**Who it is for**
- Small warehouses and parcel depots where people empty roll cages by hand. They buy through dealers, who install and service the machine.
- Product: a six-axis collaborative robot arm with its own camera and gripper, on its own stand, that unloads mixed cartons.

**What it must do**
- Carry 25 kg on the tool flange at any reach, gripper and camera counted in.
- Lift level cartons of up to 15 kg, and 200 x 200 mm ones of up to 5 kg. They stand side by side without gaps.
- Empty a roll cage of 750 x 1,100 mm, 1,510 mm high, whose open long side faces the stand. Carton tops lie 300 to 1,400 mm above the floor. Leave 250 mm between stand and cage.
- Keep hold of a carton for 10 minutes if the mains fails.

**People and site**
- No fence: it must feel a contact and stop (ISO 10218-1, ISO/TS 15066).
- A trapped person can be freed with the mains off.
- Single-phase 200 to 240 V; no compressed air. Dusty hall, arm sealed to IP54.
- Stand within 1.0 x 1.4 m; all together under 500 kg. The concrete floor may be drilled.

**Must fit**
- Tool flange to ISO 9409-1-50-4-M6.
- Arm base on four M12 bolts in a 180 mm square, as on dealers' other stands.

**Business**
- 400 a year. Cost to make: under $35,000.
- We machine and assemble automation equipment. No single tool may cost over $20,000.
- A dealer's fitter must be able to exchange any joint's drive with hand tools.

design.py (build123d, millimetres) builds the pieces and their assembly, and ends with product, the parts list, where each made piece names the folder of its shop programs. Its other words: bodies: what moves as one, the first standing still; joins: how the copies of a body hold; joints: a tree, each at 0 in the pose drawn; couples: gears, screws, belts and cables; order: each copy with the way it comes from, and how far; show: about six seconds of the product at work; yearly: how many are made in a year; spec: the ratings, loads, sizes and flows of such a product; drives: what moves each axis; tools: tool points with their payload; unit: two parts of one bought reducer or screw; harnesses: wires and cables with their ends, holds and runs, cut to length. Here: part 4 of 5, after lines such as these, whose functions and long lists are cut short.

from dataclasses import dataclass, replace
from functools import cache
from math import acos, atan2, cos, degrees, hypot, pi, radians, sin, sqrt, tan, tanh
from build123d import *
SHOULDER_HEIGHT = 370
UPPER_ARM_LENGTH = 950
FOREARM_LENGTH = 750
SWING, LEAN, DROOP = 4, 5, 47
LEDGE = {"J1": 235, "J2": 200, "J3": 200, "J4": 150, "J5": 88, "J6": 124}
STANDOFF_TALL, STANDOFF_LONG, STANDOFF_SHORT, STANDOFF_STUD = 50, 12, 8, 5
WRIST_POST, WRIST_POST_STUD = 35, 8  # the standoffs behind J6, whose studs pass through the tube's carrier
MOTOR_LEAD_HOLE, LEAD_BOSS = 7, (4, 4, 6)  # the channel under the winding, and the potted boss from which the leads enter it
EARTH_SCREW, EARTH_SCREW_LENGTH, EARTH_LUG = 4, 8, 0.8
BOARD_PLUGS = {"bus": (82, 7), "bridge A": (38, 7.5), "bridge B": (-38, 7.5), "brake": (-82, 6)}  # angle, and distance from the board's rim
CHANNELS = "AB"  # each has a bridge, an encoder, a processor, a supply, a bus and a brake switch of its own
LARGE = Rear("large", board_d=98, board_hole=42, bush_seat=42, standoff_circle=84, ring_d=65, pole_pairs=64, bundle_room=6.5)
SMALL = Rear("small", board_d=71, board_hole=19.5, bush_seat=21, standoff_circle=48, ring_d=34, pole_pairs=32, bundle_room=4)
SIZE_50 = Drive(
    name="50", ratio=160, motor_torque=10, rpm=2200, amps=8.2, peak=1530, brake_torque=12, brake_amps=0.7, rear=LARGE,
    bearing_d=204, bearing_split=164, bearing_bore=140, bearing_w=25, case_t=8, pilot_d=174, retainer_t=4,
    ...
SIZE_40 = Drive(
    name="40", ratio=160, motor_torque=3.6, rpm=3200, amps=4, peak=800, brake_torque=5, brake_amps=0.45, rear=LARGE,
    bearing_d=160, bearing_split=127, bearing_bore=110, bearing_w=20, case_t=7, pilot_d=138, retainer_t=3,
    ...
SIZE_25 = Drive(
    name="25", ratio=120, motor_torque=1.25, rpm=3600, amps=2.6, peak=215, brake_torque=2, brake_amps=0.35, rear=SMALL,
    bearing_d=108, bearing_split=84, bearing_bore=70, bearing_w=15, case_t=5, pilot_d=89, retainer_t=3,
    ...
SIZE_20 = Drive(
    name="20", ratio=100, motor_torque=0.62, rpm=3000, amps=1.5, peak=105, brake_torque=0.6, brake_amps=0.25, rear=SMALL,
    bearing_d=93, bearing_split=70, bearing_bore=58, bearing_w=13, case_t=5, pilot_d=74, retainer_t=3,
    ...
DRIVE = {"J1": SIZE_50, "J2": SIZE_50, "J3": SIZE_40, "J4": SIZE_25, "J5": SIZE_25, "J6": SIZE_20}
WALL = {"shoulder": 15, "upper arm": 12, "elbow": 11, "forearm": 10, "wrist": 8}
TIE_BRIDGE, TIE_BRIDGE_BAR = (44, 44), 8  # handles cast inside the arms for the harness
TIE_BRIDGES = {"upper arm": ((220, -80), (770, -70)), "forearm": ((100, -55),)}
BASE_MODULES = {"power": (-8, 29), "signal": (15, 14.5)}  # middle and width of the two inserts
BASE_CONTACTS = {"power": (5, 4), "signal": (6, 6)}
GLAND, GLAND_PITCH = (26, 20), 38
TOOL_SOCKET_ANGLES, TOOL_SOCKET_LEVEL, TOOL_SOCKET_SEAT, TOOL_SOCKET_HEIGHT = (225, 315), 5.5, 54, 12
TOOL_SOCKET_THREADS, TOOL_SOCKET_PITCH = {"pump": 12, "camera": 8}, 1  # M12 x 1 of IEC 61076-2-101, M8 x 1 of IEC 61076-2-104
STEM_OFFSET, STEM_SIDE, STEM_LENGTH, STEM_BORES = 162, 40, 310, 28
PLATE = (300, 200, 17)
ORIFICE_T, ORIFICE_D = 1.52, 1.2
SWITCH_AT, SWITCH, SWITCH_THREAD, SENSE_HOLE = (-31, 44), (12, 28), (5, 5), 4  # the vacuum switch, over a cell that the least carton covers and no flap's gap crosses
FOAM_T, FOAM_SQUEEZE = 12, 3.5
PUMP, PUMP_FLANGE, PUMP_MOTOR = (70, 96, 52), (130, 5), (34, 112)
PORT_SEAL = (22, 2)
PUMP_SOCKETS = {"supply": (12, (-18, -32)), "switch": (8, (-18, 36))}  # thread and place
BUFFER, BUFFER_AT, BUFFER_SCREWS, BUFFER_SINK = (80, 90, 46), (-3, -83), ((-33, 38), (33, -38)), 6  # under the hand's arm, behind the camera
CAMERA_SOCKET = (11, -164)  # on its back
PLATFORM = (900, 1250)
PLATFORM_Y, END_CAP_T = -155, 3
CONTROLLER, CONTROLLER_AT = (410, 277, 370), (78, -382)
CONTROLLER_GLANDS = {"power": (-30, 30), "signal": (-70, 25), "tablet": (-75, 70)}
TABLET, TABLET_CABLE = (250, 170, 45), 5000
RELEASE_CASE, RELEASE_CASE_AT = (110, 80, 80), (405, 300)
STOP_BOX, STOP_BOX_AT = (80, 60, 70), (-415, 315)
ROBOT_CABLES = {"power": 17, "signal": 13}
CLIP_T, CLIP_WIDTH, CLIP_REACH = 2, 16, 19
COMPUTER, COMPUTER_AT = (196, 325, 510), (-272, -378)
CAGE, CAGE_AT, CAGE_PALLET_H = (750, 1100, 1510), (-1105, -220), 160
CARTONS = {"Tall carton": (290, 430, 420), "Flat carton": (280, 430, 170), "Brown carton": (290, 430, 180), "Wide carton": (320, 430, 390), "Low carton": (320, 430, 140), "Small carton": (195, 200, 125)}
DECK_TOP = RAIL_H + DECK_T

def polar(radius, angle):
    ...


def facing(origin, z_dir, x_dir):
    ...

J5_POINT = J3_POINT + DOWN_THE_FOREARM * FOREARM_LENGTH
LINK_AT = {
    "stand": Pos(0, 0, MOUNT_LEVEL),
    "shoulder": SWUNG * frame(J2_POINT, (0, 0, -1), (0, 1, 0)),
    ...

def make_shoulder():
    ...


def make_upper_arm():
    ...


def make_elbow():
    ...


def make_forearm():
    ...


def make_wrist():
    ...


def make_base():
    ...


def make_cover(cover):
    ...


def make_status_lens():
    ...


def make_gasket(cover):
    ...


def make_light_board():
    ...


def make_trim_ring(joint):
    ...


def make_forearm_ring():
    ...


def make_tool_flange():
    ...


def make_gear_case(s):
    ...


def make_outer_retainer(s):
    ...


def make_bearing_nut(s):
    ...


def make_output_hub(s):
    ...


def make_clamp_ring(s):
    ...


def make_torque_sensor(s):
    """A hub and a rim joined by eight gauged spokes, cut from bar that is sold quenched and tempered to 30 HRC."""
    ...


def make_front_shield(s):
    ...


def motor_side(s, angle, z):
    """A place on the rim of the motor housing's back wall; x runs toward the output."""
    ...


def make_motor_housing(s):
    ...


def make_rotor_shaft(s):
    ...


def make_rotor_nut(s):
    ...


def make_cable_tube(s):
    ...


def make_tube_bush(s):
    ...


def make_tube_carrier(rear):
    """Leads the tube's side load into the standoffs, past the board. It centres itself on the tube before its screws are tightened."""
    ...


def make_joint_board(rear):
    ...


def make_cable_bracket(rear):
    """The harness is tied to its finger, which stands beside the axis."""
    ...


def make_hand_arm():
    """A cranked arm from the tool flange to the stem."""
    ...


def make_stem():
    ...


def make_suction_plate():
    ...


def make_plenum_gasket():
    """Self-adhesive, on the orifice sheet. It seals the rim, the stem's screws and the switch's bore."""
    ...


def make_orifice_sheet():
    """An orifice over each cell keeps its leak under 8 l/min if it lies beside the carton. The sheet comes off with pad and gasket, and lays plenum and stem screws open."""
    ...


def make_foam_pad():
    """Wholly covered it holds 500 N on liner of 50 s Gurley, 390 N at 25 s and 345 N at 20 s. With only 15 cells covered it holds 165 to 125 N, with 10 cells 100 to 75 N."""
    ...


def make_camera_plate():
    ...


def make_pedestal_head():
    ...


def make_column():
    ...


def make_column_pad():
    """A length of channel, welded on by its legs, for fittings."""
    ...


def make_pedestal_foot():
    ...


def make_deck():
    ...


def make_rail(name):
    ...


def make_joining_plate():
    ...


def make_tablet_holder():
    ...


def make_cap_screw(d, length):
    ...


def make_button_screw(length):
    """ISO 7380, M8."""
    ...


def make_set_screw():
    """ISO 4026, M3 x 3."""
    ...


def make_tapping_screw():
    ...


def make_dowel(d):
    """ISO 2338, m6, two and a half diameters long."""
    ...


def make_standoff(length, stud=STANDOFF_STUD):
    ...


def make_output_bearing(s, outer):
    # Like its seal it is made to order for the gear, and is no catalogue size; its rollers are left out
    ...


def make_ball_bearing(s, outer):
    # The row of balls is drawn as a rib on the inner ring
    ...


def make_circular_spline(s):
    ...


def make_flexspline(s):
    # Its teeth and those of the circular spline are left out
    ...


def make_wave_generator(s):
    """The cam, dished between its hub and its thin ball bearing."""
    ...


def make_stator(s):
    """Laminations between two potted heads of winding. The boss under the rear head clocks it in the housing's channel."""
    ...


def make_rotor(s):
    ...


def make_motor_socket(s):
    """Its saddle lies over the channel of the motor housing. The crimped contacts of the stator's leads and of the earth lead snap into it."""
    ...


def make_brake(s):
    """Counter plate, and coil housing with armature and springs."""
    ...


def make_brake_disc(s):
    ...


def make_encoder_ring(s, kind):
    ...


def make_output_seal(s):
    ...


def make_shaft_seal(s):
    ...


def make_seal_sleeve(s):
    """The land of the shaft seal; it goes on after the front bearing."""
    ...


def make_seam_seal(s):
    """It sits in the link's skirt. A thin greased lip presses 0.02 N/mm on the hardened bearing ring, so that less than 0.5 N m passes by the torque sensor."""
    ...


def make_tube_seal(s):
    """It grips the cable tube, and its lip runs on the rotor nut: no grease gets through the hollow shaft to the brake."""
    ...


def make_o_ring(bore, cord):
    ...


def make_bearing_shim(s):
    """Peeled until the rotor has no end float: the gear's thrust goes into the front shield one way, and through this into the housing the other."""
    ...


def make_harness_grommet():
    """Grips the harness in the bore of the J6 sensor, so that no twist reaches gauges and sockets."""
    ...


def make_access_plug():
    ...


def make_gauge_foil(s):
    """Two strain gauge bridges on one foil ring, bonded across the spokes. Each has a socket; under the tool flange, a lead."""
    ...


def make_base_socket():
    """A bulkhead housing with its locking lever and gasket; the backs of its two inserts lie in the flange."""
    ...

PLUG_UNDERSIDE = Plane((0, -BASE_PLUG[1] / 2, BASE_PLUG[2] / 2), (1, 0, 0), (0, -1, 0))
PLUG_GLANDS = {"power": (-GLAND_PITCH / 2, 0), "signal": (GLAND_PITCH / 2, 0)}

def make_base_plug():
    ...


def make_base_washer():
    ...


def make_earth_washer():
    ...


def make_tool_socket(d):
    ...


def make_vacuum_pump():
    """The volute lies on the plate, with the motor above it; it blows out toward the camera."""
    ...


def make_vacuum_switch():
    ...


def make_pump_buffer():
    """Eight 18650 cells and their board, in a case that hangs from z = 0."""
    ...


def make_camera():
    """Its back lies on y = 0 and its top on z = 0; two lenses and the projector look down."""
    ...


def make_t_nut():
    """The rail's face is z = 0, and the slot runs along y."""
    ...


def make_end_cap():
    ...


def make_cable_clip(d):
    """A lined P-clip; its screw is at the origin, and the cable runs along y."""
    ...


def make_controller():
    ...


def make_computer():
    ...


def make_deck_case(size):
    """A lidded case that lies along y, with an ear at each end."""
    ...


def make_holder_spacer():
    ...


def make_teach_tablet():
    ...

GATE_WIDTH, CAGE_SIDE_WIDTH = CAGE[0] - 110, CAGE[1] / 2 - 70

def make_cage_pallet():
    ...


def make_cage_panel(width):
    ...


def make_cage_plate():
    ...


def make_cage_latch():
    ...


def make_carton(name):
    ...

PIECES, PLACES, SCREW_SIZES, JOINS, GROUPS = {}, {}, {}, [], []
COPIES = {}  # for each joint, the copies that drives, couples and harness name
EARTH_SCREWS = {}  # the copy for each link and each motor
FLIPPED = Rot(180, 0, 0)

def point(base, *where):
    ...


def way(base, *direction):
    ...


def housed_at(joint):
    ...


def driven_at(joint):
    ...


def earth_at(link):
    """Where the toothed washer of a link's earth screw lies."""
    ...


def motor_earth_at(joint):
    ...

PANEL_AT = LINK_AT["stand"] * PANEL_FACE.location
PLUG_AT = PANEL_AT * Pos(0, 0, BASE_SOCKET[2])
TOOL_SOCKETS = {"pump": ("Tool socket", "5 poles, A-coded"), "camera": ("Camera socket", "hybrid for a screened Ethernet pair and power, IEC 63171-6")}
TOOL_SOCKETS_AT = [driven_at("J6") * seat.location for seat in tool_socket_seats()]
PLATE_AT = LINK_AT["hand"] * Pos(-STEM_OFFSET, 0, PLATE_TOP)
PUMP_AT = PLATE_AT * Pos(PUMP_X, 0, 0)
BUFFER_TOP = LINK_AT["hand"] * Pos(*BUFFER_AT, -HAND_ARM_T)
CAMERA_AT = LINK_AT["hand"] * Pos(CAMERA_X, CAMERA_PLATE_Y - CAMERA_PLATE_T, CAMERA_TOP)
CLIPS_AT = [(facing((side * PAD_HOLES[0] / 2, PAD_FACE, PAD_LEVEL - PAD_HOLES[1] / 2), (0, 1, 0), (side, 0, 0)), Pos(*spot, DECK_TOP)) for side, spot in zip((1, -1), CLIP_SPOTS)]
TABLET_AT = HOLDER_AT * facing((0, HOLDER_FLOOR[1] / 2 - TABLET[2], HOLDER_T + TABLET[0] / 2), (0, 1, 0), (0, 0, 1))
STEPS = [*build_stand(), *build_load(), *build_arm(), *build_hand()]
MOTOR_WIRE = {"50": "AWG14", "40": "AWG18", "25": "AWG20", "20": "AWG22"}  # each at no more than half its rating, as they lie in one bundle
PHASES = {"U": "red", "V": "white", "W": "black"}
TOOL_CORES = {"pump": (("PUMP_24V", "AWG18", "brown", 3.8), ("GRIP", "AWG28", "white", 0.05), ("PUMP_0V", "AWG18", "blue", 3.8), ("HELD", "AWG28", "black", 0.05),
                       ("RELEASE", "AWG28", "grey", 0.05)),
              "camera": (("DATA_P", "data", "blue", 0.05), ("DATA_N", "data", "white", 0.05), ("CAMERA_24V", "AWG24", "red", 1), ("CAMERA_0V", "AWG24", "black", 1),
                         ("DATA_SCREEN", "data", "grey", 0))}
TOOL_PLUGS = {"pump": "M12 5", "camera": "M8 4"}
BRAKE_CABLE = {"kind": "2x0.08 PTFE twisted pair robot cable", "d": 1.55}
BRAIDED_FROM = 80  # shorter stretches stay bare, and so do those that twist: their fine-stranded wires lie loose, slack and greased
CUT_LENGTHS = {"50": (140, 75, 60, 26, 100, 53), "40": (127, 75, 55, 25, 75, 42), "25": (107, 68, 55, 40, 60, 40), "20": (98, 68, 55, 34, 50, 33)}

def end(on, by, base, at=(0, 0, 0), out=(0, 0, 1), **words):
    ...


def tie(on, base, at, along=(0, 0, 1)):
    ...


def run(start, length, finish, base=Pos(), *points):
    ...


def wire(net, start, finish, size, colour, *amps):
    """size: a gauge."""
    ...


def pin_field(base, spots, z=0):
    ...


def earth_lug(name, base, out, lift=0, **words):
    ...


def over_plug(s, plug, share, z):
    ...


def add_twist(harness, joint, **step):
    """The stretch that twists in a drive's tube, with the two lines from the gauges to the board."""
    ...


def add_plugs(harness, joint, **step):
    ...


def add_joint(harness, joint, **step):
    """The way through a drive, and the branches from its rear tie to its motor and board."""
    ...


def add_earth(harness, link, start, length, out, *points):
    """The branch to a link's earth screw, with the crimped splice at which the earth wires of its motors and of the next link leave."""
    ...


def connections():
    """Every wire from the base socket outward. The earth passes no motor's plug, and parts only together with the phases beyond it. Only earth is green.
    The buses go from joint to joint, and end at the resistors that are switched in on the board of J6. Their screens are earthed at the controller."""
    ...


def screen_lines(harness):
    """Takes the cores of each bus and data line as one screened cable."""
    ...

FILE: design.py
def arm_harnesses():
    """Three harnesses, coupled under the covers of the arm's head and of the wrist. The third is the leads of the two tool sockets."""
    stand, shoulder, arm, elbow, forearm, wrist = (LINK_AT[link] for link in ("stand", *WALL))
    bridge = lambda link, k, step: tie(f"{link.capitalize()}-1", LINK_AT[link] * Pos(0, TIE_BRIDGE[1] / 2 + 4.5), TIE_BRIDGES[link][k], (1, 0, 0)) | {"after": step}
    level, inserts = SIZE_20.output + TOOL_SOCKET_LEVEL, {name: PANEL_AT * Pos(middle, 0) * FLIPPED for name, (middle, _) in BASE_MODULES.items()}
    contacts = {name: [tuple(at.position)[:2] for at in GridLocations(BASE_MODULES[name][1] / columns, 24 / rows, columns, rows)] for name, (columns, rows) in BASE_CONTACTS.items()}
    lower, middle, upper = harnesses = [
        {"name": "Shoulder", "after": "@J2 drive", "wires": [], "cables": [],
         "ends": {"light": {"board": "Light board-1", "ref": "J1"},
                  "earth in": earth_lug("stand", earth_at("stand"), (1, 0, 0), fitted_in_place=True),
                  "earth out": earth_lug("stand", earth_at("stand"), (1, 1, 0), EARTH_LUG, fitted_in_place=True),
                  "power": end("Base socket-1", "ferrule", inserts["power"], pins=pin_field(inserts["power"], contacts["power"]) | {"PE": point(inserts["power"], -19, 0, 0)}),
                  "signal": end("Base socket-1", "ferrule", inserts["signal"], pins=pin_field(inserts["signal"], contacts["signal"]))},
         "holds": {"base": {"at": point(stand, 0, 70, 22), "along": way(stand, 0, 1, 0)}, "fork": {"at": point(shoulder, 28, 0, 0), "along": way(shoulder, -1, 0, 0)},
                   "lower bridge": bridge("upper arm", 0, "@sealed upper arm"), "upper bridge": bridge("upper arm", 1, "@sealed upper arm")},
         "runs": [run("base", 95, "power"), run("base", 95, "signal"), run("base", 62, "earth in"), run("base", 50, "earth out"),
                  run("J1 front", 130, "base", stand, (25, 10, 14)), run("J1 rear", 35, "fork"), run("fork", 46, "J2 rear", shoulder, (7, 7, 0)),
                  run("fork", 148, "J2 motor", shoulder, (-15, 2, -3), (-58, 25, 0), (-73, 55, 0)), run("fork", 90, "J2 bus", housed_at("J2"), over_plug(SIZE_50, "bus", 0.5, 4 - LEDGE["J2"])),
                  run("fork", 148, "light", shoulder, (-5, -15, 10)), run("J2 front", 300, "lower bridge", arm, (45, 5, 0)),
                  run("lower bridge", 570, "upper bridge"), run("upper bridge", 125, "motor coupling"), run("upper bridge", 125, "signal coupling")]},
        {"name": "Elbow", "after": "@sealed ring", "wires": [], "cables": [], "ends": {}, "holds": {"bridge": bridge("forearm", 0, "Forearm-1")},
         "runs": [run("motor coupling", 120, "J3 front"), run("signal coupling", 120, "J3 front"), run("J3 rear", 70, "J4 rear", elbow, (1, 22, 0), (7, 5, 0)), run("J4 front", 415, "bridge"),
                  run("bridge", 115, "J5 rear", forearm, (55, -38, 0), (18, -53, 0)), run("J5 front", 75, "wrist coupling", wrist, (-3, 5, 24)),
                  run("J5 front", 125, "J6 motor", wrist, (4, 0, -10), (15, -32, -5), (31, -40, 0)), run("J5 front", 64, "J6 bus", wrist, (-6, 8, 12), (-2, -3, 26))]},
        {"name": "Wrist", "after": "@wired flange", "wires": [], "cables": [], "holds": {},
         "ends": {tool: end(f"{TOOL_SOCKETS[tool][0]}-1", "lead", at, (0, 0, -6), (0, 0, -1), pins=pin_field(at, [polar(0.9, 72 * k) for k in range(len(cores))], -6))
                  for (tool, cores), at in zip(TOOL_CORES.items(), TOOL_SOCKETS_AT)},
         "runs": [run("wrist coupling", 90, "J6 rear", wrist, (-18, -22, -26), (-42, -8, -14)),
                  *[run("J6 front", 56, tool, driven_at("J6"), (*polar(12, angle), level - 1), (*polar(28, angle), level)) for tool, angle in zip(TOOL_CORES, TOOL_SOCKET_ANGLES)]]}]
    add_joint(lower, "J1"), add_twist(lower, "J2"), add_plugs(lower, "J2")
    add_joint(middle, "J3"), add_joint(middle, "J4"), add_joint(middle, "J5", after="@J5 drive")
    add_plugs(middle, "J6", after="@J6 drive"), add_twist(upper, "J6", after="@J6 drive")
    add_earth(lower, "shoulder", "J1 rear", 160, (0.3, -1, 0), (40, -8, 10), (-10, -5, 18), (-36, 6, 32)), add_earth(lower, "upper arm", "J2 front", 75, (1, 0, 0))
    add_earth(middle, "elbow", "J4 rear", 70, (-1, 0, 0), (12, -8, 0), (8, -35, 0)), add_earth(middle, "forearm", "bridge", 115, (1, -0.5, 0), (75, -29, 2), (45, -38, 24))
    add_earth(middle, "wrist", "J5 front", 62, (0.8, -1, 0), (0, 22, 12), (3, 28, 32), (11, 37, 35))
    for name, housing, link, at, along, pair, step in (
            ("motor coupling", "Micro-Fit 2x7", "upper arm", (UPPER_ARM_LENGTH - 60, -25, 14), Vector(-1, 0, 0), (lower, middle), "@elbow unit"),
            ("signal coupling", "Micro-Fit 2x12", "upper arm", (UPPER_ARM_LENGTH - 60, -25, -14), Vector(-1, 0, 0), (lower, middle), "@elbow unit"),
            ("wrist coupling", "Micro-Fit 2x5", "wrist", (-8, -22, 0), Vector(0, 0, 1), (middle, upper), "@wired flange")):
        for side, (own, other) in ((1, pair), (-1, pair[::-1])):
            own["ends"][name] = {"by": housing, "mates": f"{other['name']}.{name}", "body": link, "at": point(LINK_AT[link], *at), "out": way(LINK_AT[link], *(along * side)),
                                 "row": way(LINK_AT[link], 0, 1, 0), "amps": 8.5, "after": step, "fitted_in_place": True}
    for stretch in (stretch for harness in harnesses for stretch in harness["runs"]):
        start, length, *_, finish = stretch["via"]
        if length >= BRAIDED_FROM and finish != start.replace("front", "rear"):
            stretch["cover"] = "braid"
    pins_taken = {}
    for net, start, finish, *rest in connections():
        first, last = (next(k for k, harness in enumerate(harnesses) if pin.split(".")[0] in harness["ends"]) for pin in (start, finish))
        for k in range(first, last):
            coupling = "wrist coupling" if k else "motor coupling" if "motor" in finish or net == "PE" else "signal coupling"
            pins_taken[coupling] = pins_taken.get(coupling, 0) + 1
            harnesses[k]["wires"].append([net.split(">")[0], start, start := f"{coupling}.{pins_taken[coupling]}", *rest])
        harnesses[last]["wires"].append([net, start, finish, *rest])
    for harness in harnesses:
        screen_lines(harness)
    return harnesses


def drive_leads(joint):
    """What is wired when a cartridge is built: the winding to the motor socket, that socket's earth contact to the housing, and the brake to the board."""
    s, at, named, angle = DRIVE[joint], housed_at(joint), COPIES[joint], -BOARD_PLUGS["brake"][0]
    beside, boss, size, (*_, to_brake, to_earth, to_dab, to_socket) = max(s.brake_d + 4, s.rear.board_d) / 2 + 4, s.heads_bore / 2 + LEAD_BOSS[0], MOTOR_WIRE[s.name], CUT_LENGTHS[s.name]
    rim, lift, trefoil = s.motor_d / 2, s.socket[0] / 2, [polar(1.4, 120 * k) for k in range(len(PHASES))]
    channel, entry = at * motor_side(s, s.lead_angle, s.lead_level).location, at * facing((rim + lift, -s.socket[1] / 2, s.lead_level), (0, -1, 0), (1, 0, 0))
    lead = lambda copy, by, base, z: end(named[copy], by, base, (0, 0, z), pins=pin_field(base, trefoil, z))
    dab = at * motor_side(s, s.lead_angle / 2, s.lead_level).location
    arch = [(*polar(rim + high * lift, s.lead_angle + degrees(along * lift / rim)), s.lead_level) for along, high in ((0, 0), (0.6, 1.7), (2.2, 2.2))]
    return [{"name": f"{joint} stator", "after": named["socket"], "ends": {"winding": lead("stator", "lead", channel, boss - rim), "socket": lead("socket", "ferrule", entry, -5)},
             "holds": {"dab": {"by": "glue", "on": named["housing"], "at": point(dab, 0, 0, 0.6 * lift), "along": way(dab, 0, 1, 0)}},
             "runs": [run("winding", to_dab, "dab", at, *arch) | {"cover": "sleeve"}, run("dab", to_socket, "socket", at, (*polar(rim + lift, s.lead_angle / 4), s.lead_level)) | {"cover": "sleeve"}],
             "wires": [wire(f"{joint}_{phase}", f"winding.{k + 1}", f"socket.{k + 1}", size, colour, s.amps) for k, (phase, colour) in enumerate(PHASES.items())]},
            {"name": f"{joint} earth", "after": EARTH_SCREWS[joint],
             "ends": {"socket": end(named["socket"], "lead", at, (s.motor_d / 2 + 2.5, s.socket[1] / 2, s.lead_level), (0, 1, 0)), "housing": earth_lug(joint, motor_earth_at(joint), (0, 1, 0))},
             "runs": [run("socket", to_earth, "housing")], "wires": [wire("PE", "socket.1", "housing.1", size, "green-yellow")]},
            {"name": f"{joint} brake", "after": named["board"],
             "ends": {"coil": end(named["brake"], "lead", at, (*polar(s.brake_d / 2, angle), s.brake_back + 4), (*polar(1, angle), -0.5), row=way(at, 1, 0, 0), pitch=1.2),
                      "plug": {"board": named["board"], "ref": "J4"}},
             "runs": [run("coil", to_brake, "plug", at, (*polar(beside, angle), s.board_level - 2), (*polar(beside - 3, angle), s.board_level - 17))],
             "cables": [{**BRAKE_CABLE, "from": "coil", "to": "plug", "cores": [["BRAKES", "1", "1", "red", s.brake_amps], ["COIL", "2", "2", "black", s.brake_amps]]}]}]


def tool_plug(tool):
    (socket, coding), at = TOOL_SOCKETS[tool], TOOL_SOCKETS_AT[list(TOOL_SOCKETS).index(tool)]
    return end(f"{socket}-1", TOOL_PLUGS[tool], at, (0, 0, TOOL_SOCKET_HEIGHT), keyed=coding)


def pump_plug(socket, by):
    return end("Vacuum pump-1", by, PUMP_AT, (*PUMP_SOCKETS[socket][1], PUMP[2] + TOOL_SOCKET_HEIGHT))


def hand_cable(name, kind, d, cores, start, finish, runs, holds=()):
    """A screen goes to the shells of the plugs."""
    return {"name": name, "ends": {"a": start, "b": finish}, "holds": dict(holds), "runs": runs,
            "cables": [{"kind": kind, "d": d, "from": "a", "to": "b", "cores": [[net, str(k), str(k), colour, amps] for k, (net, _, colour, amps) in enumerate(cores, 1)]}]}


def controller_gland(name, **words):
    y, z = CONTROLLER_GLANDS[name]
    return end("Controller-1", "lead", Pos(*CONTROLLER_AT, DECK_TOP), (CONTROLLER[0] / 2 + GLAND[1], y, z), (1, 0, 0), **words)


def robot_cable(k, name, kind, lengths):
    """From the plug on the base, down the back of the column and over the deck into the controller."""
    d, gland = ROBOT_CABLES[name], PLUG_AT * PLUG_UNDERSIDE.location * Pos(*PLUG_GLANDS[name], GLAND[1])
    clips = {where: {"by": f"Cable clip {d}-{n + 1}", "at": point(at, CLIP_REACH, 0, d / 2 + CLIP_T + 0.2), "along": way(at, 0, 1, 0)}
             for n, (where, at) in enumerate(zip(("column", "deck"), CLIPS_AT[k]))}
    cores = [[net, pin, pin, words.split()[-1] + " 2.5 mm2" * words.startswith("AWG14") + " 0.75 mm2" * net.startswith("PUMP"), *amps]
             for net, start, _, words, *amps in connections() if start.startswith(name) and not net.startswith("FREE") and (pin := start.split(".")[1])]
    return {"name": f"Robot {name} cable", "ends": {"base": end("Base socket-1", "heavy-duty", gland, drawn="Base plug-1", keyed="one hood holds both inserts", amps=(16, 4)[k]), "controller": controller_gland(name)}, "holds": clips,
            "runs": [run("base", lengths[0], "column"), run("column", lengths[1], "deck", Pos(0, 30 * k, DECK_TOP), (70 - 50 * k, 200, 190), (250, 250, 40)), run("deck", lengths[2], "controller")],
            "cables": [{"kind": kind, "d": d, "from": "base", "to": "controller", "cores": cores}]}


def cabinet_cable(name, kind, d, start, length, finish, *points, **words):
    return {"name": name, "ends": {"a": start, "b": finish}, "runs": [run("a", length, "b", Pos(0, 0, DECK_TOP), *points)], "cables": [{"kind": kind, "d": d, "from": "a", "to": "b", **words}]}


COMPUTER_BACK, CONTROLLER_BACK = (facing((at[0], at[1] + size[1] / 2, DECK_TOP), (0, 1, 0), (-1, 0, 0)) for at, size in ((COMPUTER_AT, COMPUTER), (CONTROLLER_AT, CONTROLLER)))
MAINS_CORES = [[net, str(k + 1), str(k + 1), colour, 10 * (net != "PE")] for k, (net, colour) in enumerate((("L", "brown"), ("N", "blue"), ("PE", "green-yellow")))]
TABLET_CORES = [[net, str(k + 1), str(k + 1), colour, 0.5 if k < 2 else 0.02] for k, (net, colour) in enumerate(zip(
    ("+24V", "GND", "TABLET_P", "TABLET_N", *[f"{switch}_{c}_{leg}" for switch in ("STOP", "ENABLE") for c in CHANNELS for leg in ("OUT", "BACK")]), 6 * ("brown", "white")))]
SITE_CORES = [[net, str(k + 1), str(k + 1), colour, 0.02] for k, (net, colour) in enumerate(zip(
    [f"{switch}_{c}_{leg}" for switch in ("SITE_STOP", "SCANNER") for c in CHANNELS for leg in ("OUT", "BACK")], 4 * ("brown", "white")))]
SWITCH_CORES = [(net, size, colour, 0.05) for net, size, colour, _ in TOOL_CORES["pump"] if net not in ("GRIP", "RELEASE")]
STEM_TIES = {f"stem {k + 1}": tie("Stem-1", LINK_AT["hand"], (STEM_SIDE / 2 + 3 - STEM_OFFSET, -12, z)) for k, z in enumerate((-90, -135))}
# The tablet's cable reaches 2 m beyond the arm's sweep. Its spare length lies in a flat coil behind the pedestal.
TABLET_COIL = [(x, 338 + y, 4) for k in range(45) for x, y in [polar(72 + 1.1 * k, 180 - 45 * k)]]

HARNESSES = [
    *arm_harnesses(), *[leads for joint in DRIVE for leads in drive_leads(joint)],
    hand_cable("Pump cable", "5x0.5 cable", 5.5, TOOL_CORES["pump"], tool_plug("pump"), end("Pump buffer-1", "lead", BUFFER_TOP, (-15, BUFFER[1] / 2, -BUFFER[2] / 2), (0, 1, 0)),
               [run("a", 265, "b", LINK_AT["hand"], (-92, 100, 0), (-75, 115, -32), (-35, 80, -40), (-18, 10, -40))]),
    hand_cable("Buffer cable", "5x0.5 cable", 5.5, TOOL_CORES["pump"], end("Pump buffer-1", "lead", BUFFER_TOP, (-BUFFER[0] / 2, 20, -BUFFER[2] / 2), (-1, 0, 0)), pump_plug("supply", TOOL_PLUGS["pump"]),
               [run("a", 145, "stem 1", LINK_AT["hand"], (-115, -35, -45)), run("stem 1", 45, "stem 2"), run("stem 2", 74, "b")], STEM_TIES),
    hand_cable("Switch cable", "3x0.14 cable", 3, SWITCH_CORES, end("Vacuum switch-1", "lead", PLATE_AT, (*SWITCH_AT, SWITCH[1])), pump_plug("switch", "M8 3"),
               [run("a", 145, "b", PLATE_AT, (-18, 42, 85), (15, 38, 118))]),
    hand_cable("Camera cable", "4x0.25 screened hybrid cable with a 100 ohm twisted pair", 4.8, TOOL_CORES["camera"][:4], tool_plug("camera"),
               end("Camera-1", TOOL_PLUGS["camera"], CAMERA_AT, (CAMERA_SOCKET[0], TOOL_SOCKET_HEIGHT + 4, CAMERA_SOCKET[1]), (0, 1, 0)),
               [run("a", 315, "b", LINK_AT["hand"], (88, 92, -20), (55, 70, -68), (5, -30, -80))]),
    robot_cable(0, "power", "19x1.0 screened cable 600 V", (480, 745, 600)), robot_cable(1, "signal", "26x0.5 screened twisted pair cable", (480, 880, 630)),
    cabinet_cable("Tablet cable", "12x0.14 screened twisted pair cable", 7, end("Teach tablet-1", "lead", TABLET_AT, (-TABLET[0] / 2, 0, 30), (-1, 0, 0)), TABLET_CABLE, controller_gland("tablet"),
                  (-30, 250, 220), (-66, 275, 45), *TABLET_COIL, (145, 240, 24), (175, 185, 26), (215, 120, 24), (270, -170, 24), (365, -300, 15), (375, -410, 45), cores=TABLET_CORES),
    cabinet_cable("Stop cable", "8x0.25 cable", 6, end("Stop box-1", "lead", Pos(*STOP_BOX_AT, DECK_TOP), (STOP_BOX[1] / 2, 0, 25), (1, 0, 0)), 685,
                  end("Controller-1", "lead", CONTROLLER_BACK, (170, 40, 0)), (-270, 230, 24), (-210, 50, 24), (-150, -130, 26), cores=SITE_CORES),
    cabinet_cable("Mains cord", "3x1.5 mains cable", 8.5, end("Vision computer-1", "lead", COMPUTER_BACK, (80, 25, 0)), 690,
                  {"by": "open", "at": [COMPUTER_AT[0] - 100, PLATFORM_Y + PLATFORM[1] / 2, DECK_TOP + 5], "out": [0, -1, 0]}, cores=MAINS_CORES),
    cabinet_cable("Controller supply", "3x1.5 mains cable", 8.5, end("Vision computer-1", "M12 power", COMPUTER_BACK, (-20, 70, 0)), 250,
                  end("Controller-1", "lead", CONTROLLER_BACK, (190, 70, 0)), cores=MAINS_CORES),
    cabinet_cable("Network cable", "Cat6", 5.5, end("Vision computer-1", "RJ45", COMPUTER_BACK, (-50, 120, 0)), 190, end("Controller-1", "RJ45", CONTROLLER_BACK, (190, 120, 0))),
]


if __name__ == "__main__":
    assembly = Compound(children=[
        *[at * make_deck() for at in PLACES["Deck"]],  # Deck
        *[at * make_rail("Bearer") for at in PLACES["Bearer"]],  # Bearer
        *[at * make_rail("Cross rail") for at in PLACES["Cross rail"]],  # Cross rail
        *[at * make_rail("Side rail") for at in PLACES["Side rail"]],  # Side rail
        *[at * make_joining_plate() for at in PLACES["Joining plate"]],  # Joining plate
        *[at * make_end_cap() for at in PLACES["End cap"]],  # End cap
        *[at * make_t_nut() for at in PLACES["Slot nut"]],  # Slot nut
        *[at * make_button_screw(16) for at in PLACES["Joining screw"]],  # Joining screw
        *[at * make_button_screw(70) for at in PLACES["Bearer screw"]],  # Bearer screw
        *[at * make_button_screw(20) for at in PLACES["Deck screw"]],  # Deck screw
        *[at * make_cap_screw(*SCREW_SIZES["Rail screw"]) for at in PLACES["Rail screw"]],  # Rail screw
        *[at * make_cap_screw(*SCREW_SIZES["Foot screw"]) for at in PLACES["Foot screw"]],  # Foot screw
        *[at * make_cap_screw(*SCREW_SIZES["Cabinet screw"]) for at in PLACES["Cabinet screw"]],  # Cabinet screw
        *[at * make_controller() for at in PLACES["Controller"]],  # Controller
        *[at * make_computer() for at in PLACES["Vision computer"]],  # Vision computer
        *[at * make_teach_tablet() for at in PLACES["Teach tablet"]],  # Teach tablet
        *[at * make_tablet_holder() for at in PLACES["Tablet holder"]],  # Tablet holder
        *[at * make_holder_spacer() for at in PLACES["Holder spacer"]],  # Holder spacer
        *[at * make_button_screw(60) for at in PLACES["Holder screw"]],  # Holder screw
        *[at * make_deck_case(RELEASE_CASE) for at in PLACES["Brake release unit"]],  # Brake release unit
        *[at * make_deck_case(STOP_BOX) for at in PLACES["Stop box"]],  # Stop box
        *[at * make_pedestal_foot() for at in PLACES["Pedestal foot"]],  # Pedestal foot
        *[at * make_column() for at in PLACES["Column"]],  # Column
        *[at * make_column_pad() for at in PLACES["Column pad"]],  # Column pad
        *[at * make_pedestal_head() for at in PLACES["Pedestal head"]],  # Pedestal head
        *[at * make_base() for at in PLACES["Base"]],  # Base
        *[at * make_base_washer() for at in PLACES["Base washer"]],  # Base washer
        *[at * make_cap_screw(*SCREW_SIZES["Base bolt"]) for at in PLACES["Base bolt"]],  # Base bolt
        *[at * make_cap_screw(*SCREW_SIZES["Socket screw"]) for at in PLACES["Socket screw"]],  # Socket screw
        *[at * make_base_plug() for at in PLACES["Base plug"]],  # Base plug
        *[at * make_base_socket() for at in PLACES["Base socket"]],  # Base socket
        *[at * make_shoulder() for at in PLACES["Shoulder"]],  # Shoulder
        *[at * make_upper_arm() for at in PLACES["Upper arm"]],  # Upper arm
        *[at * make_elbow() for at in PLACES["Elbow"]],  # Elbow
        *[at * make_forearm() for at in PLACES["Forearm"]],  # Forearm
        *[at * make_wrist() for at in PLACES["Wrist"]],  # Wrist
        *[at * make_trim_ring("J1") for at in PLACES["Base ring"]],  # Base ring
        *[at * make_forearm_ring() for at in PLACES["Forearm ring"]],  # Forearm ring
        *[at * make_trim_ring("J6") for at in PLACES["Wrist ring"]],  # Wrist ring
        *[at * make_set_screw() for at in PLACES["Ring screw"]],  # Ring screw
        *[at * make_cap_screw(*SCREW_SIZES["Forearm screw"]) for at in PLACES["Forearm screw"]],  # Forearm screw
        *[at * make_tool_flange() for at in PLACES["Tool flange"]],  # Tool flange
        *[at * make_tool_socket(TOOL_SOCKET_THREADS["pump"]) for at in PLACES["Tool socket"]],  # Tool socket
        *[at * make_tool_socket(TOOL_SOCKET_THREADS["camera"]) for at in PLACES["Camera socket"]],  # Camera socket
        *[at * make_cover("Shoulder") for at in PLACES["Shoulder cover"]],  # Shoulder cover
        *[at * make_gasket("Shoulder") for at in PLACES["Shoulder gasket"]],  # Shoulder gasket
        *[at * make_cover("Arm root") for at in PLACES["Arm root cover"]],  # Arm root cover
        *[at * make_gasket("Arm root") for at in PLACES["Arm root gasket"]],  # Arm root gasket
        *[at * make_cover("Arm head") for at in PLACES["Arm head cover"]],  # Arm head cover
        *[at * make_gasket("Arm head") for at in PLACES["Arm head gasket"]],  # Arm head gasket
        *[at * make_cover("Elbow") for at in PLACES["Elbow cover"]],  # Elbow cover
        *[at * make_gasket("Elbow") for at in PLACES["Elbow gasket"]],  # Elbow gasket
        *[at * make_cover("Forearm") for at in PLACES["Forearm cover"]],  # Forearm cover
        *[at * make_gasket("Forearm") for at in PLACES["Forearm gasket"]],  # Forearm gasket
        *[at * make_cover("Wrist") for at in PLACES["Wrist cover"]],  # Wrist cover
        *[at * make_gasket("Wrist") for at in PLACES["Wrist gasket"]],  # Wrist gasket
        *[at * make_cap_screw(*SCREW_SIZES["Cover screw"]) for at in PLACES["Cover screw"]],  # Cover screw
        *[at * make_status_lens() for at in PLACES["Status lens"]],  # Status lens
        *[at * make_light_board() for at in PLACES["Light board"]],  # Light board
        *[at * make_tapping_screw() for at in PLACES["Light screw"]],  # Light screw
        *[at * make_gear_case(SIZE_50) for at in PLACES["Gear case 50"]],  # Gear case 50
        *[at * make_outer_retainer(SIZE_50) for at in PLACES["Outer retainer 50"]],  # Outer retainer 50
        *[at * make_bearing_nut(SIZE_50) for at in PLACES["Bearing nut 50"]],  # Bearing nut 50
        *[at * make_tube_seal(SIZE_50) for at in PLACES["Tube seal 50"]],  # Tube seal 50
        *[at * make_motor_socket(SIZE_50) for at in PLACES["Motor socket 50"]],  # Motor socket 50
        *[at * make_output_hub(SIZE_50) for at in PLACES["Output hub 50"]],  # Output hub 50
        *[at * make_torque_sensor(SIZE_50) for at in PLACES["Torque sensor 50"]],  # Torque sensor 50
        *[at * make_front_shield(SIZE_50) for at in PLACES["Front shield 50"]],  # Front shield 50
        *[at * make_motor_housing(SIZE_50) for at in PLACES["Motor housing 50"]],  # Motor housing 50
        *[at * make_rotor_shaft(SIZE_50) for at in PLACES["Rotor shaft 50"]],  # Rotor shaft 50
        *[at * make_rotor_nut(SIZE_50) for at in PLACES["Rotor nut 50"]],  # Rotor nut 50
        *[at * make_cable_tube(SIZE_50) for at in PLACES["Cable tube 50"]],  # Cable tube 50
        *[at * make_tube_bush(SIZE_50) for at in PLACES["Tube bush 50"]],  # Tube bush 50
        *[at * make_circular_spline(SIZE_50) for at in PLACES["Circular spline 50"]],  # Circular spline 50
        *[at * make_flexspline(SIZE_50) for at in PLACES["Flexspline 50"]],  # Flexspline 50
        *[at * make_clamp_ring(SIZE_50) for at in PLACES["Clamp ring 50"]],  # Clamp ring 50
        *[at * make_wave_generator(SIZE_50) for at in PLACES["Wave generator 50"]],  # Wave generator 50
        *[at * make_stator(SIZE_50) for at in PLACES["Stator 50"]],  # Stator 50
        *[at * make_rotor(SIZE_50) for at in PLACES["Rotor 50"]],  # Rotor 50
        *[at * make_brake(SIZE_50) for at in PLACES["Brake 50"]],  # Brake 50
        *[at * make_brake_disc(SIZE_50) for at in PLACES["Brake disc 50"]],  # Brake disc 50
        *[at * make_encoder_ring(SIZE_50, "Motor") for at in PLACES["Motor encoder ring 50"]],  # Motor encoder ring 50
        *[at * make_encoder_ring(SIZE_50, "Output") for at in PLACES["Output encoder ring 50"]],  # Output encoder ring 50
        *[at * make_output_seal(SIZE_50) for at in PLACES["Output seal 50"]],  # Output seal 50
        *[at * make_shaft_seal(SIZE_50) for at in PLACES["Shaft seal 50"]],  # Shaft seal 50
        *[at * make_seal_sleeve(SIZE_50) for at in PLACES["Seal sleeve 50"]],  # Seal sleeve 50
        *[at * make_seam_seal(SIZE_50) for at in PLACES["Seam seal 50"]],  # Seam seal 50
        *[at * make_bearing_shim(SIZE_50) for at in PLACES["Bearing shim 50"]],  # Bearing shim 50
        *[at * make_gauge_foil(SIZE_50) for at in PLACES["Strain gauges 50"]],  # Strain gauges 50
        *[at * make_output_bearing(SIZE_50, outer=True) for at in PLACES["Output bearing outer 50"]],  # Output bearing outer 50
        *[at * make_ball_bearing(SIZE_50, outer=True) for at in PLACES["Rotor bearing outer 50"]],  # Rotor bearing outer 50
        *[at * make_output_bearing(SIZE_50, outer=False) for at in PLACES["Output bearing inner 50"]],  # Output bearing inner 50
        *[at * make_ball_bearing(SIZE_50, outer=False) for at in PLACES["Rotor bearing inner 50"]],  # Rotor bearing inner 50
        *[at * make_cap_screw(*SCREW_SIZES["Case screw 50"]) for at in PLACES["Case screw 50"]],  # Case screw 50
        *[at * make_cap_screw(*SCREW_SIZES["Tie screw 50"]) for at in PLACES["Tie screw 50"]],  # Tie screw 50
        *[at * make_cap_screw(*SCREW_SIZES["Spline screw 50"]) for at in PLACES["Spline screw 50"]],  # Spline screw 50
        *[at * make_cap_screw(*SCREW_SIZES["Flexspline screw 50"]) for at in PLACES["Flexspline screw 50"]],  # Flexspline screw 50
        *[at * make_cap_screw(*SCREW_SIZES["Sensor screw 50"]) for at in PLACES["Sensor screw 50"]],  # Sensor screw 50
        *[at * make_cap_screw(*SCREW_SIZES["Link screw 50"]) for at in PLACES["Link screw 50"]],  # Link screw 50
        *[at * make_cap_screw(*SCREW_SIZES["Brake screw 50"]) for at in PLACES["Brake screw 50"]],  # Brake screw 50
        *[at * make_gear_case(SIZE_40) for at in PLACES["Gear case 40"]],  # Gear case 40
        *[at * make_outer_retainer(SIZE_40) for at in PLACES["Outer retainer 40"]],  # Outer retainer 40
        *[at * make_bearing_nut(SIZE_40) for at in PLACES["Bearing nut 40"]],  # Bearing nut 40
        *[at * make_tube_seal(SIZE_40) for at in PLACES["Tube seal 40"]],  # Tube seal 40
        *[at * make_motor_socket(SIZE_40) for at in PLACES["Motor socket 40"]],  # Motor socket 40
        *[at * make_output_hub(SIZE_40) for at in PLACES["Output hub 40"]],  # Output hub 40
        *[at * make_torque_sensor(SIZE_40) for at in PLACES["Torque sensor 40"]],  # Torque sensor 40
        *[at * make_front_shield(SIZE_40) for at in PLACES["Front shield 40"]],  # Front shield 40
        *[at * make_motor_housing(SIZE_40) for at in PLACES["Motor housing 40"]],  # Motor housing 40
        *[at * make_rotor_shaft(SIZE_40) for at in PLACES["Rotor shaft 40"]],  # Rotor shaft 40
        *[at * make_rotor_nut(SIZE_40) for at in PLACES["Rotor nut 40"]],  # Rotor nut 40
        *[at * make_cable_tube(SIZE_40) for at in PLACES["Cable tube 40"]],  # Cable tube 40
        *[at * make_tube_bush(SIZE_40) for at in PLACES["Tube bush 40"]],  # Tube bush 40
        *[at * make_circular_spline(SIZE_40) for at in PLACES["Circular spline 40"]],  # Circular spline 40
        *[at * make_flexspline(SIZE_40) for at in PLACES["Flexspline 40"]],  # Flexspline 40
        *[at * make_clamp_ring(SIZE_40) for at in PLACES["Clamp ring 40"]],  # Clamp ring 40
        *[at * make_wave_generator(SIZE_40) for at in PLACES["Wave generator 40"]],  # Wave generator 40
        *[at * make_stator(SIZE_40) for at in PLACES["Stator 40"]],  # Stator 40
        *[at * make_rotor(SIZE_40) for at in PLACES["Rotor 40"]],  # Rotor 40
        *[at * make_brake(SIZE_40) for at in PLACES["Brake 40"]],  # Brake 40
        *[at * make_brake_disc(SIZE_40) for at in PLACES["Brake disc 40"]],  # Brake disc 40
        *[at * make_encoder_ring(SIZE_40, "Motor") for at in PLACES["Motor encoder ring 40"]],  # Motor encoder ring 40
        *[at * make_encoder_ring(SIZE_40, "Output") for at in PLACES["Output encoder ring 40"]],  # Output encoder ring 40
        *[at * make_output_seal(SIZE_40) for at in PLACES["Output seal 40"]],  # Output seal 40
        *[at * make_shaft_seal(SIZE_40) for at in PLACES["Shaft seal 40"]],  # Shaft seal 40
        *[at * make_seal_sleeve(SIZE_40) for at in PLACES["Seal sleeve 40"]],  # Seal sleeve 40
        *[at * make_seam_seal(SIZE_40) for at in PLACES["Seam seal 40"]],  # Seam seal 40
        *[at * make_bearing_shim(SIZE_40) for at in PLACES["Bearing shim 40"]],  # Bearing shim 40
        *[at * make_gauge_foil(SIZE_40) for at in PLACES["Strain gauges 40"]],  # Strain gauges 40
        *[at * make_output_bearing(SIZE_40, outer=True) for at in PLACES["Output bearing outer 40"]],  # Output bearing outer 40
        *[at * make_ball_bearing(SIZE_40, outer=True) for at in PLACES["Rotor bearing outer 40"]],  # Rotor bearing outer 40
        *[at * make_output_bearing(SIZE_40, outer=False) for at in PLACES["Output bearing inner 40"]],  # Output bearing inner 40
        *[at * make_ball_bearing(SIZE_40, outer=False) for at in PLACES["Rotor bearing inner 40"]],  # Rotor bearing inner 40
        *[at * make_cap_screw(*SCREW_SIZES["Case screw 40"]) for at in PLACES["Case screw 40"]],  # Case screw 40
        *[at * make_cap_screw(*SCREW_SIZES["Tie screw 40"]) for at in PLACES["Tie screw 40"]],  # Tie screw 40
        *[at * make_cap_screw(*SCREW_SIZES["Spline screw 40"]) for at in PLACES["Spline screw 40"]],  # Spline screw 40
        *[at * make_cap_screw(*SCREW_SIZES["Flexspline screw 40"]) for at in PLACES["Flexspline screw 40"]],  # Flexspline screw 40
        *[at * make_cap_screw(*SCREW_SIZES["Sensor screw 40"]) for at in PLACES["Sensor screw 40"]],  # Sensor screw 40
        *[at * make_cap_screw(*SCREW_SIZES["Link screw 40"]) for at in PLACES["Link screw 40"]],  # Link screw 40
        *[at * make_cap_screw(*SCREW_SIZES["Brake screw 40"]) for at in PLACES["Brake screw 40"]],  # Brake screw 40
        *[at * make_gear_case(SIZE_25) for at in PLACES["Gear case 25"]],  # Gear case 25
        *[at * make_outer_retainer(SIZE_25) for at in PLACES["Outer retainer 25"]],  # Outer retainer 25
        *[at * make_bearing_nut(SIZE_25) for at in PLACES["Bearing nut 25"]],  # Bearing nut 25
        *[at * make_tube_seal(SIZE_25) for at in PLACES["Tube seal 25"]],  # Tube seal 25
        *[at * make_motor_socket(SIZE_25) for at in PLACES["Motor socket 25"]],  # Motor socket 25
        *[at * make_output_hub(SIZE_25) for at in PLACES["Output hub 25"]],  # Output hub 25
        *[at * make_torque_sensor(SIZE_25) for at in PLACES["Torque sensor 25"]],  # Torque sensor 25
        *[at * make_front_shield(SIZE_25) for at in PLACES["Front shield 25"]],  # Front shield 25
        *[at * make_motor_housing(SIZE_25) for at in PLACES["Motor housing 25"]],  # Motor housing 25
        *[at * make_rotor_shaft(SIZE_25) for at in PLACES["Rotor shaft 25"]],  # Rotor shaft 25
        *[at * make_rotor_nut(SIZE_25) for at in PLACES["Rotor nut 25"]],  # Rotor nut 25
        *[at * make_cable_tube(SIZE_25) for at in PLACES["Cable tube 25"]],  # Cable tube 25
        *[at * make_tube_bush(SIZE_25) for at in PLACES["Tube bush 25"]],  # Tube bush 25
        *[at * make_circular_spline(SIZE_25) for at in PLACES["Circular spline 25"]],  # Circular spline 25
        *[at * make_flexspline(SIZE_25) for at in PLACES["Flexspline 25"]],  # Flexspline 25
        *[at * make_clamp_ring(SIZE_25) for at in PLACES["Clamp ring 25"]],  # Clamp ring 25
        *[at * make_wave_generator(SIZE_25) for at in PLACES["Wave generator 25"]],  # Wave generator 25
        *[at * make_stator(SIZE_25) for at in PLACES["Stator 25"]],  # Stator 25
        *[at * make_rotor(SIZE_25) for at in PLACES["Rotor 25"]],  # Rotor 25
        *[at * make_brake(SIZE_25) for at in PLACES["Brake 25"]],  # Brake 25
        *[at * make_brake_disc(SIZE_25) for at in PLACES["Brake disc 25"]],  # Brake disc 25
        *[at * make_encoder_ring(SIZE_25, "Motor") for at in PLACES["Motor encoder ring 25"]],  # Motor encoder ring 25
        *[at * make_encoder_ring(SIZE_25, "Output") for at in PLACES["Output encoder ring 25"]],  # Output encoder ring 25
        *[at * make_output_seal(SIZE_25) for at in PLACES["Output seal 25"]],  # Output seal 25
        *[at * make_shaft_seal(SIZE_25) for at in PLACES["Shaft seal 25"]],  # Shaft seal 25
        *[at * make_seal_sleeve(SIZE_25) for at in PLACES["Seal sleeve 25"]],  # Seal sleeve 25
        *[at * make_seam_seal(SIZE_25) for at in PLACES["Seam seal 25"]],  # Seam seal 25
        *[at * make_bearing_shim(SIZE_25) for at in PLACES["Bearing shim 25"]],  # Bearing shim 25
        *[at * make_gauge_foil(SIZE_25) for at in PLACES["Strain gauges 25"]],  # Strain gauges 25
        *[at * make_output_bearing(SIZE_25, outer=True) for at in PLACES["Output bearing outer 25"]],  # Output bearing outer 25
        *[at * make_ball_bearing(SIZE_25, outer=True) for at in PLACES["Rotor bearing outer 25"]],  # Rotor bearing outer 25
        *[at * make_output_bearing(SIZE_25, outer=False) for at in PLACES["Output bearing inner 25"]],  # Output bearing inner 25
        *[at * make_ball_bearing(SIZE_25, outer=False) for at in PLACES["Rotor bearing inner 25"]],  # Rotor bearing inner 25
        *[at * make_cap_screw(*SCREW_SIZES["Case screw 25"]) for at in PLACES["Case screw 25"]],  # Case screw 25
        *[at * make_cap_screw(*SCREW_SIZES["Tie screw 25"]) for at in PLACES["Tie screw 25"]],  # Tie screw 25
        *[at * make_cap_screw(*SCREW_SIZES["Spline screw 25"]) for at in PLACES["Spline screw 25"]],  # Spline screw 25
        *[at * make_cap_screw(*SCREW_SIZES["Flexspline screw 25"]) for at in PLACES["Flexspline screw 25"]],  # Flexspline screw 25
        *[at * make_cap_screw(*SCREW_SIZES["Sensor screw 25"]) for at in PLACES["Sensor screw 25"]],  # Sensor screw 25
        *[at * make_cap_screw(*SCREW_SIZES["Link screw 25"]) for at in PLACES["Link screw 25"]],  # Link screw 25
        *[at * make_cap_screw(*SCREW_SIZES["Brake screw 25"]) for at in PLACES["Brake screw 25"]],  # Brake screw 25
        *[at * make_gear_case(SIZE_20) for at in PLACES["Gear case 20"]],  # Gear case 20
        *[at * make_outer_retainer(SIZE_20) for at in PLACES["Outer retainer 20"]],  # Outer retainer 20
        *[at * make_bearing_nut(SIZE_20) for at in PLACES["Bearing nut 20"]],  # Bearing nut 20
        *[at * make_tube_seal(SIZE_20) for at in PLACES["Tube seal 20"]],  # Tube seal 20
        *[at * make_motor_socket(SIZE_20) for at in PLACES["Motor socket 20"]],  # Motor socket 20
        *[at * make_output_hub(SIZE_20) for at in PLACES["Output hub 20"]],  # Output hub 20
        *[at * make_torque_sensor(SIZE_20) for at in PLACES["Torque sensor 20"]],  # Torque sensor 20
        *[at * make_front_shield(SIZE_20) for at in PLACES["Front shield 20"]],  # Front shield 20
        *[at * make_motor_housing(SIZE_20) for at in PLACES["Motor housing 20"]],  # Motor housing 20
        *[at * make_rotor_shaft(SIZE_20) for at in PLACES["Rotor shaft 20"]],  # Rotor shaft 20
        *[at * make_rotor_nut(SIZE_20) for at in PLACES["Rotor nut 20"]],  # Rotor nut 20
        *[at * make_cable_tube(SIZE_20) for at in PLACES["Cable tube 20"]],  # Cable tube 20
        *[at * make_tube_bush(SIZE_20) for at in PLACES["Tube bush 20"]],  # Tube bush 20
        *[at * make_circular_spline(SIZE_20) for at in PLACES["Circular spline 20"]],  # Circular spline 20
        *[at * make_flexspline(SIZE_20) for at in PLACES["Flexspline 20"]],  # Flexspline 20
        *[at * make_clamp_ring(SIZE_20) for at in PLACES["Clamp ring 20"]],  # Clamp ring 20
        *[at * make_wave_generator(SIZE_20) for at in PLACES["Wave generator 20"]],  # Wave generator 20
        *[at * make_stator(SIZE_20) for at in PLACES["Stator 20"]],  # Stator 20
        *[at * make_rotor(SIZE_20) for at in PLACES["Rotor 20"]],  # Rotor 20
        *[at * make_brake(SIZE_20) for at in PLACES["Brake 20"]],  # Brake 20
        *[at * make_brake_disc(SIZE_20) for at in PLACES["Brake disc 20"]],  # Brake disc 20
        *[at * make_encoder_ring(SIZE_20, "Motor") for at in PLACES["Motor encoder ring 20"]],  # Motor encoder ring 20
        *[at * make_encoder_ring(SIZE_20, "Output") for at in PLACES["Output encoder ring 20"]],  # Output encoder ring 20
        *[at * make_output_seal(SIZE_20) for at in PLACES["Output seal 20"]],  # Output seal 20
        *[at * make_shaft_seal(SIZE_20) for at in PLACES["Shaft seal 20"]],  # Shaft seal 20
        *[at * make_seal_sleeve(SIZE_20) for at in PLACES["Seal sleeve 20"]],  # Seal sleeve 20
        *[at * make_seam_seal(SIZE_20) for at in PLACES["Seam seal 20"]],  # Seam seal 20
        *[at * make_bearing_shim(SIZE_20) for at in PLACES["Bearing shim 20"]],  # Bearing shim 20
        *[at * make_gauge_foil(SIZE_20) for at in PLACES["Strain gauges 20"]],  # Strain gauges 20
        *[at * make_output_bearing(SIZE_20, outer=True) for at in PLACES["Output bearing outer 20"]],  # Output bearing outer 20
        *[at * make_ball_bearing(SIZE_20, outer=True) for at in PLACES["Rotor bearing outer 20"]],  # Rotor bearing outer 20
        *[at * make_output_bearing(SIZE_20, outer=False) for at in PLACES["Output bearing inner 20"]],  # Output bearing inner 20
        *[at * make_ball_bearing(SIZE_20, outer=False) for at in PLACES["Rotor bearing inner 20"]],  # Rotor bearing inner 20
        *[at * make_cap_screw(*SCREW_SIZES["Case screw 20"]) for at in PLACES["Case screw 20"]],  # Case screw 20
        *[at * make_cap_screw(*SCREW_SIZES["Tie screw 20"]) for at in PLACES["Tie screw 20"]],  # Tie screw 20
        *[at * make_cap_screw(*SCREW_SIZES["Spline screw 20"]) for at in PLACES["Spline screw 20"]],  # Spline screw 20
        *[at * make_cap_screw(*SCREW_SIZES["Flexspline screw 20"]) for at in PLACES["Flexspline screw 20"]],  # Flexspline screw 20
        *[at * make_cap_screw(*SCREW_SIZES["Sensor screw 20"]) for at in PLACES["Sensor screw 20"]],  # Sensor screw 20
        *[at * make_cap_screw(*SCREW_SIZES["Link screw 20"]) for at in PLACES["Link screw 20"]],  # Link screw 20
        *[at * make_cap_screw(*SCREW_SIZES["Brake screw 20"]) for at in PLACES["Brake screw 20"]],  # Brake screw 20
        *[at * make_joint_board(LARGE) for at in PLACES["Joint board large"]],  # Joint board large
        *[at * make_tube_carrier(LARGE) for at in PLACES["Tube carrier large"]],  # Tube carrier large
        *[at * make_cable_bracket(LARGE) for at in PLACES["Cable bracket large"]],  # Cable bracket large
        *[at * make_joint_board(SMALL) for at in PLACES["Joint board small"]],  # Joint board small
        *[at * make_tube_carrier(SMALL) for at in PLACES["Tube carrier small"]],  # Tube carrier small
        *[at * make_cable_bracket(SMALL) for at in PLACES["Cable bracket small"]],  # Cable bracket small
        *[at * make_dowel(8) for at in PLACES["Dowel 8"]],  # Dowel 8
        *[at * make_dowel(6) for at in PLACES["Dowel 6"]],  # Dowel 6
        *[at * make_dowel(4) for at in PLACES["Dowel 4"]],  # Dowel 4
        *[at * make_standoff(STANDOFF_TALL) for at in PLACES["Standoff 50"]],  # Standoff 50
        *[at * make_standoff(STANDOFF_LONG) for at in PLACES["Standoff 12"]],  # Standoff 12
        *[at * make_standoff(STANDOFF_SHORT) for at in PLACES["Standoff 8"]],  # Standoff 8
        *[at * make_standoff(WRIST_POST, WRIST_POST_STUD) for at in PLACES["Standoff 35"]],  # Standoff 35
        *[at * make_cap_screw(*SCREW_SIZES["Board screw"]) for at in PLACES["Board screw"]],  # Board screw
        *[at * make_cap_screw(*SCREW_SIZES["Bracket screw"]) for at in PLACES["Bracket screw"]],  # Bracket screw
        *[at * make_cap_screw(*SCREW_SIZES["Carrier screw"]) for at in PLACES["Carrier screw"]],  # Carrier screw
        *[at * make_set_screw() for at in PLACES["Encoder screw"]],  # Encoder screw
        *[at * make_hand_arm() for at in PLACES["Hand arm"]],  # Hand arm
        *[at * make_stem() for at in PLACES["Stem"]],  # Stem
        *[at * make_suction_plate() for at in PLACES["Suction plate"]],  # Suction plate
        *[at * make_orifice_sheet() for at in PLACES["Orifice sheet"]],  # Orifice sheet
        *[at * make_plenum_gasket() for at in PLACES["Plenum gasket"]],  # Plenum gasket
        *[at * make_cap_screw(*SCREW_SIZES["Sheet screw"]) for at in PLACES["Sheet screw"]],  # Sheet screw
        *[at * make_foam_pad() for at in PLACES["Foam pad"]],  # Foam pad
        *[at * make_vacuum_pump() for at in PLACES["Vacuum pump"]],  # Vacuum pump
        *[at * make_o_ring(*PORT_SEAL) for at in PLACES["Port seal"]],  # Port seal
        *[at * make_vacuum_switch() for at in PLACES["Vacuum switch"]],  # Vacuum switch
        *[at * make_pump_buffer() for at in PLACES["Pump buffer"]],  # Pump buffer
        *[at * make_cap_screw(*SCREW_SIZES["Buffer screw"]) for at in PLACES["Buffer screw"]],  # Buffer screw
        *[at * make_camera_plate() for at in PLACES["Camera plate"]],  # Camera plate
        *[at * make_camera() for at in PLACES["Camera"]],  # Camera
        *[at * make_cap_screw(*SCREW_SIZES["Hand screw"]) for at in PLACES["Hand screw"]],  # Hand screw
        *[at * make_cap_screw(*SCREW_SIZES["Stem screw"]) for at in PLACES["Stem screw"]],  # Stem screw
        *[at * make_cap_screw(*SCREW_SIZES["Pump screw"]) for at in PLACES["Pump screw"]],  # Pump screw
        *[at * make_cap_screw(*SCREW_SIZES["Camera screw"]) for at in PLACES["Camera screw"]],  # Camera screw
        *[at * make_cable_clip(ROBOT_CABLES["power"]) for at in PLACES["Cable clip 17"]],  # Cable clip 17
        *[at * make_cable_clip(ROBOT_CABLES["signal"]) for at in PLACES["Cable clip 13"]],  # Cable clip 13
        *[at * make_earth_washer() for at in PLACES["Earth lock washer"]],  # Earth lock washer
        *[at * make_cap_screw(*SCREW_SIZES["Earth screw"]) for at in PLACES["Earth screw"]],  # Earth screw
        *[at * make_access_plug() for at in PLACES["Access plug"]],  # Access plug
        *[at * make_harness_grommet() for at in PLACES["Harness grommet"]],  # Harness grommet
        *[at * make_button_screw(10) for at in PLACES["Clip screw"]],  # Clip screw
        *[at * make_cage_pallet() for at in PLACES["Cage pallet"]],  # Cage pallet
        *[at * make_cage_panel(GATE_WIDTH) for at in PLACES["Cage gate"]],  # Cage gate
        *[at * make_cage_panel(CAGE_SIDE_WIDTH) for at in PLACES["Cage side"]],  # Cage side
        *[at * make_cage_plate() for at in PLACES["Cage plate"]],  # Cage plate
        *[at * make_cage_latch() for at in PLACES["Cage latch"]],  # Cage latch
        *[at * make_carton("Tall carton") for at in PLACES["Tall carton"]],  # Tall carton
        *[at * make_carton("Flat carton") for at in PLACES["Flat carton"]],  # Flat carton
        *[at * make_carton("Brown carton") for at in PLACES["Brown carton"]],  # Brown carton
        *[at * make_carton("Wide carton") for at in PLACES["Wide carton"]],  # Wide carton
        *[at * make_carton("Low carton") for at in PLACES["Low carton"]],  # Low carton
        *[at * make_carton("Small carton") for at in PLACES["Small carton"]],  # Small carton
    ])

POSE = {"J1": SWING, "J2": LEAN, "J3": LEAN - DROOP, "J4": 0, "J5": DROOP - 90, "J6": 0}
# Folded, the wrist passes 28 mm beside the upper arm; the controller bars the poses in which the flange then points into the shoulder.
TRAVEL = {"J1": 180, "J2": 180, "J3": 270, "J4": 190, "J5": 180, "J6": 225}
SPEED = {"J1": 80, "J2": 80, "J3": 120, "J4": 180, "J5": 180, "J6": 180}
SENSE = {"J1": -1, "J2": -1, "J3": 1, "J4": 1, "J5": 1, "J6": 1}  # whether the axis points as its drive does
CHAIN = dict(zip(DRIVE, zip(LINK_AT, list(LINK_AT)[1:])))


def hand_moved(swing, out, up, spin=0, seconds=1):
    reach, rise = out - J5_POINT.X, J5_POINT.Z + up - SHOULDER_HEIGHT
    span = hypot(reach, rise)
    opposite = lambda a, b: degrees(acos((a * a + span * span - b * b) / (2 * a * span)))
    lean = degrees(atan2(reach, rise)) - opposite(UPPER_ARM_LENGTH, FOREARM_LENGTH) - LEAN
    droop = opposite(FOREARM_LENGTH, UPPER_ARM_LENGTH) - degrees(atan2(rise, reach)) - DROOP
    return {"move": {"J1": swing, "J2": round(lean, 1), "J3": round(lean - droop, 1), "J4": 0, "J5": round(droop, 1), "J6": spin}, "seconds": seconds}


PICK_DEPTH = PLATE_AT.position.Z - PLATE[2] - ORIFICE_T - FOAM_T - CAGE_PALLET_H - CARTONS["Tall carton"][2] - CARTONS["Brown carton"][2] + FOAM_SQUEEZE
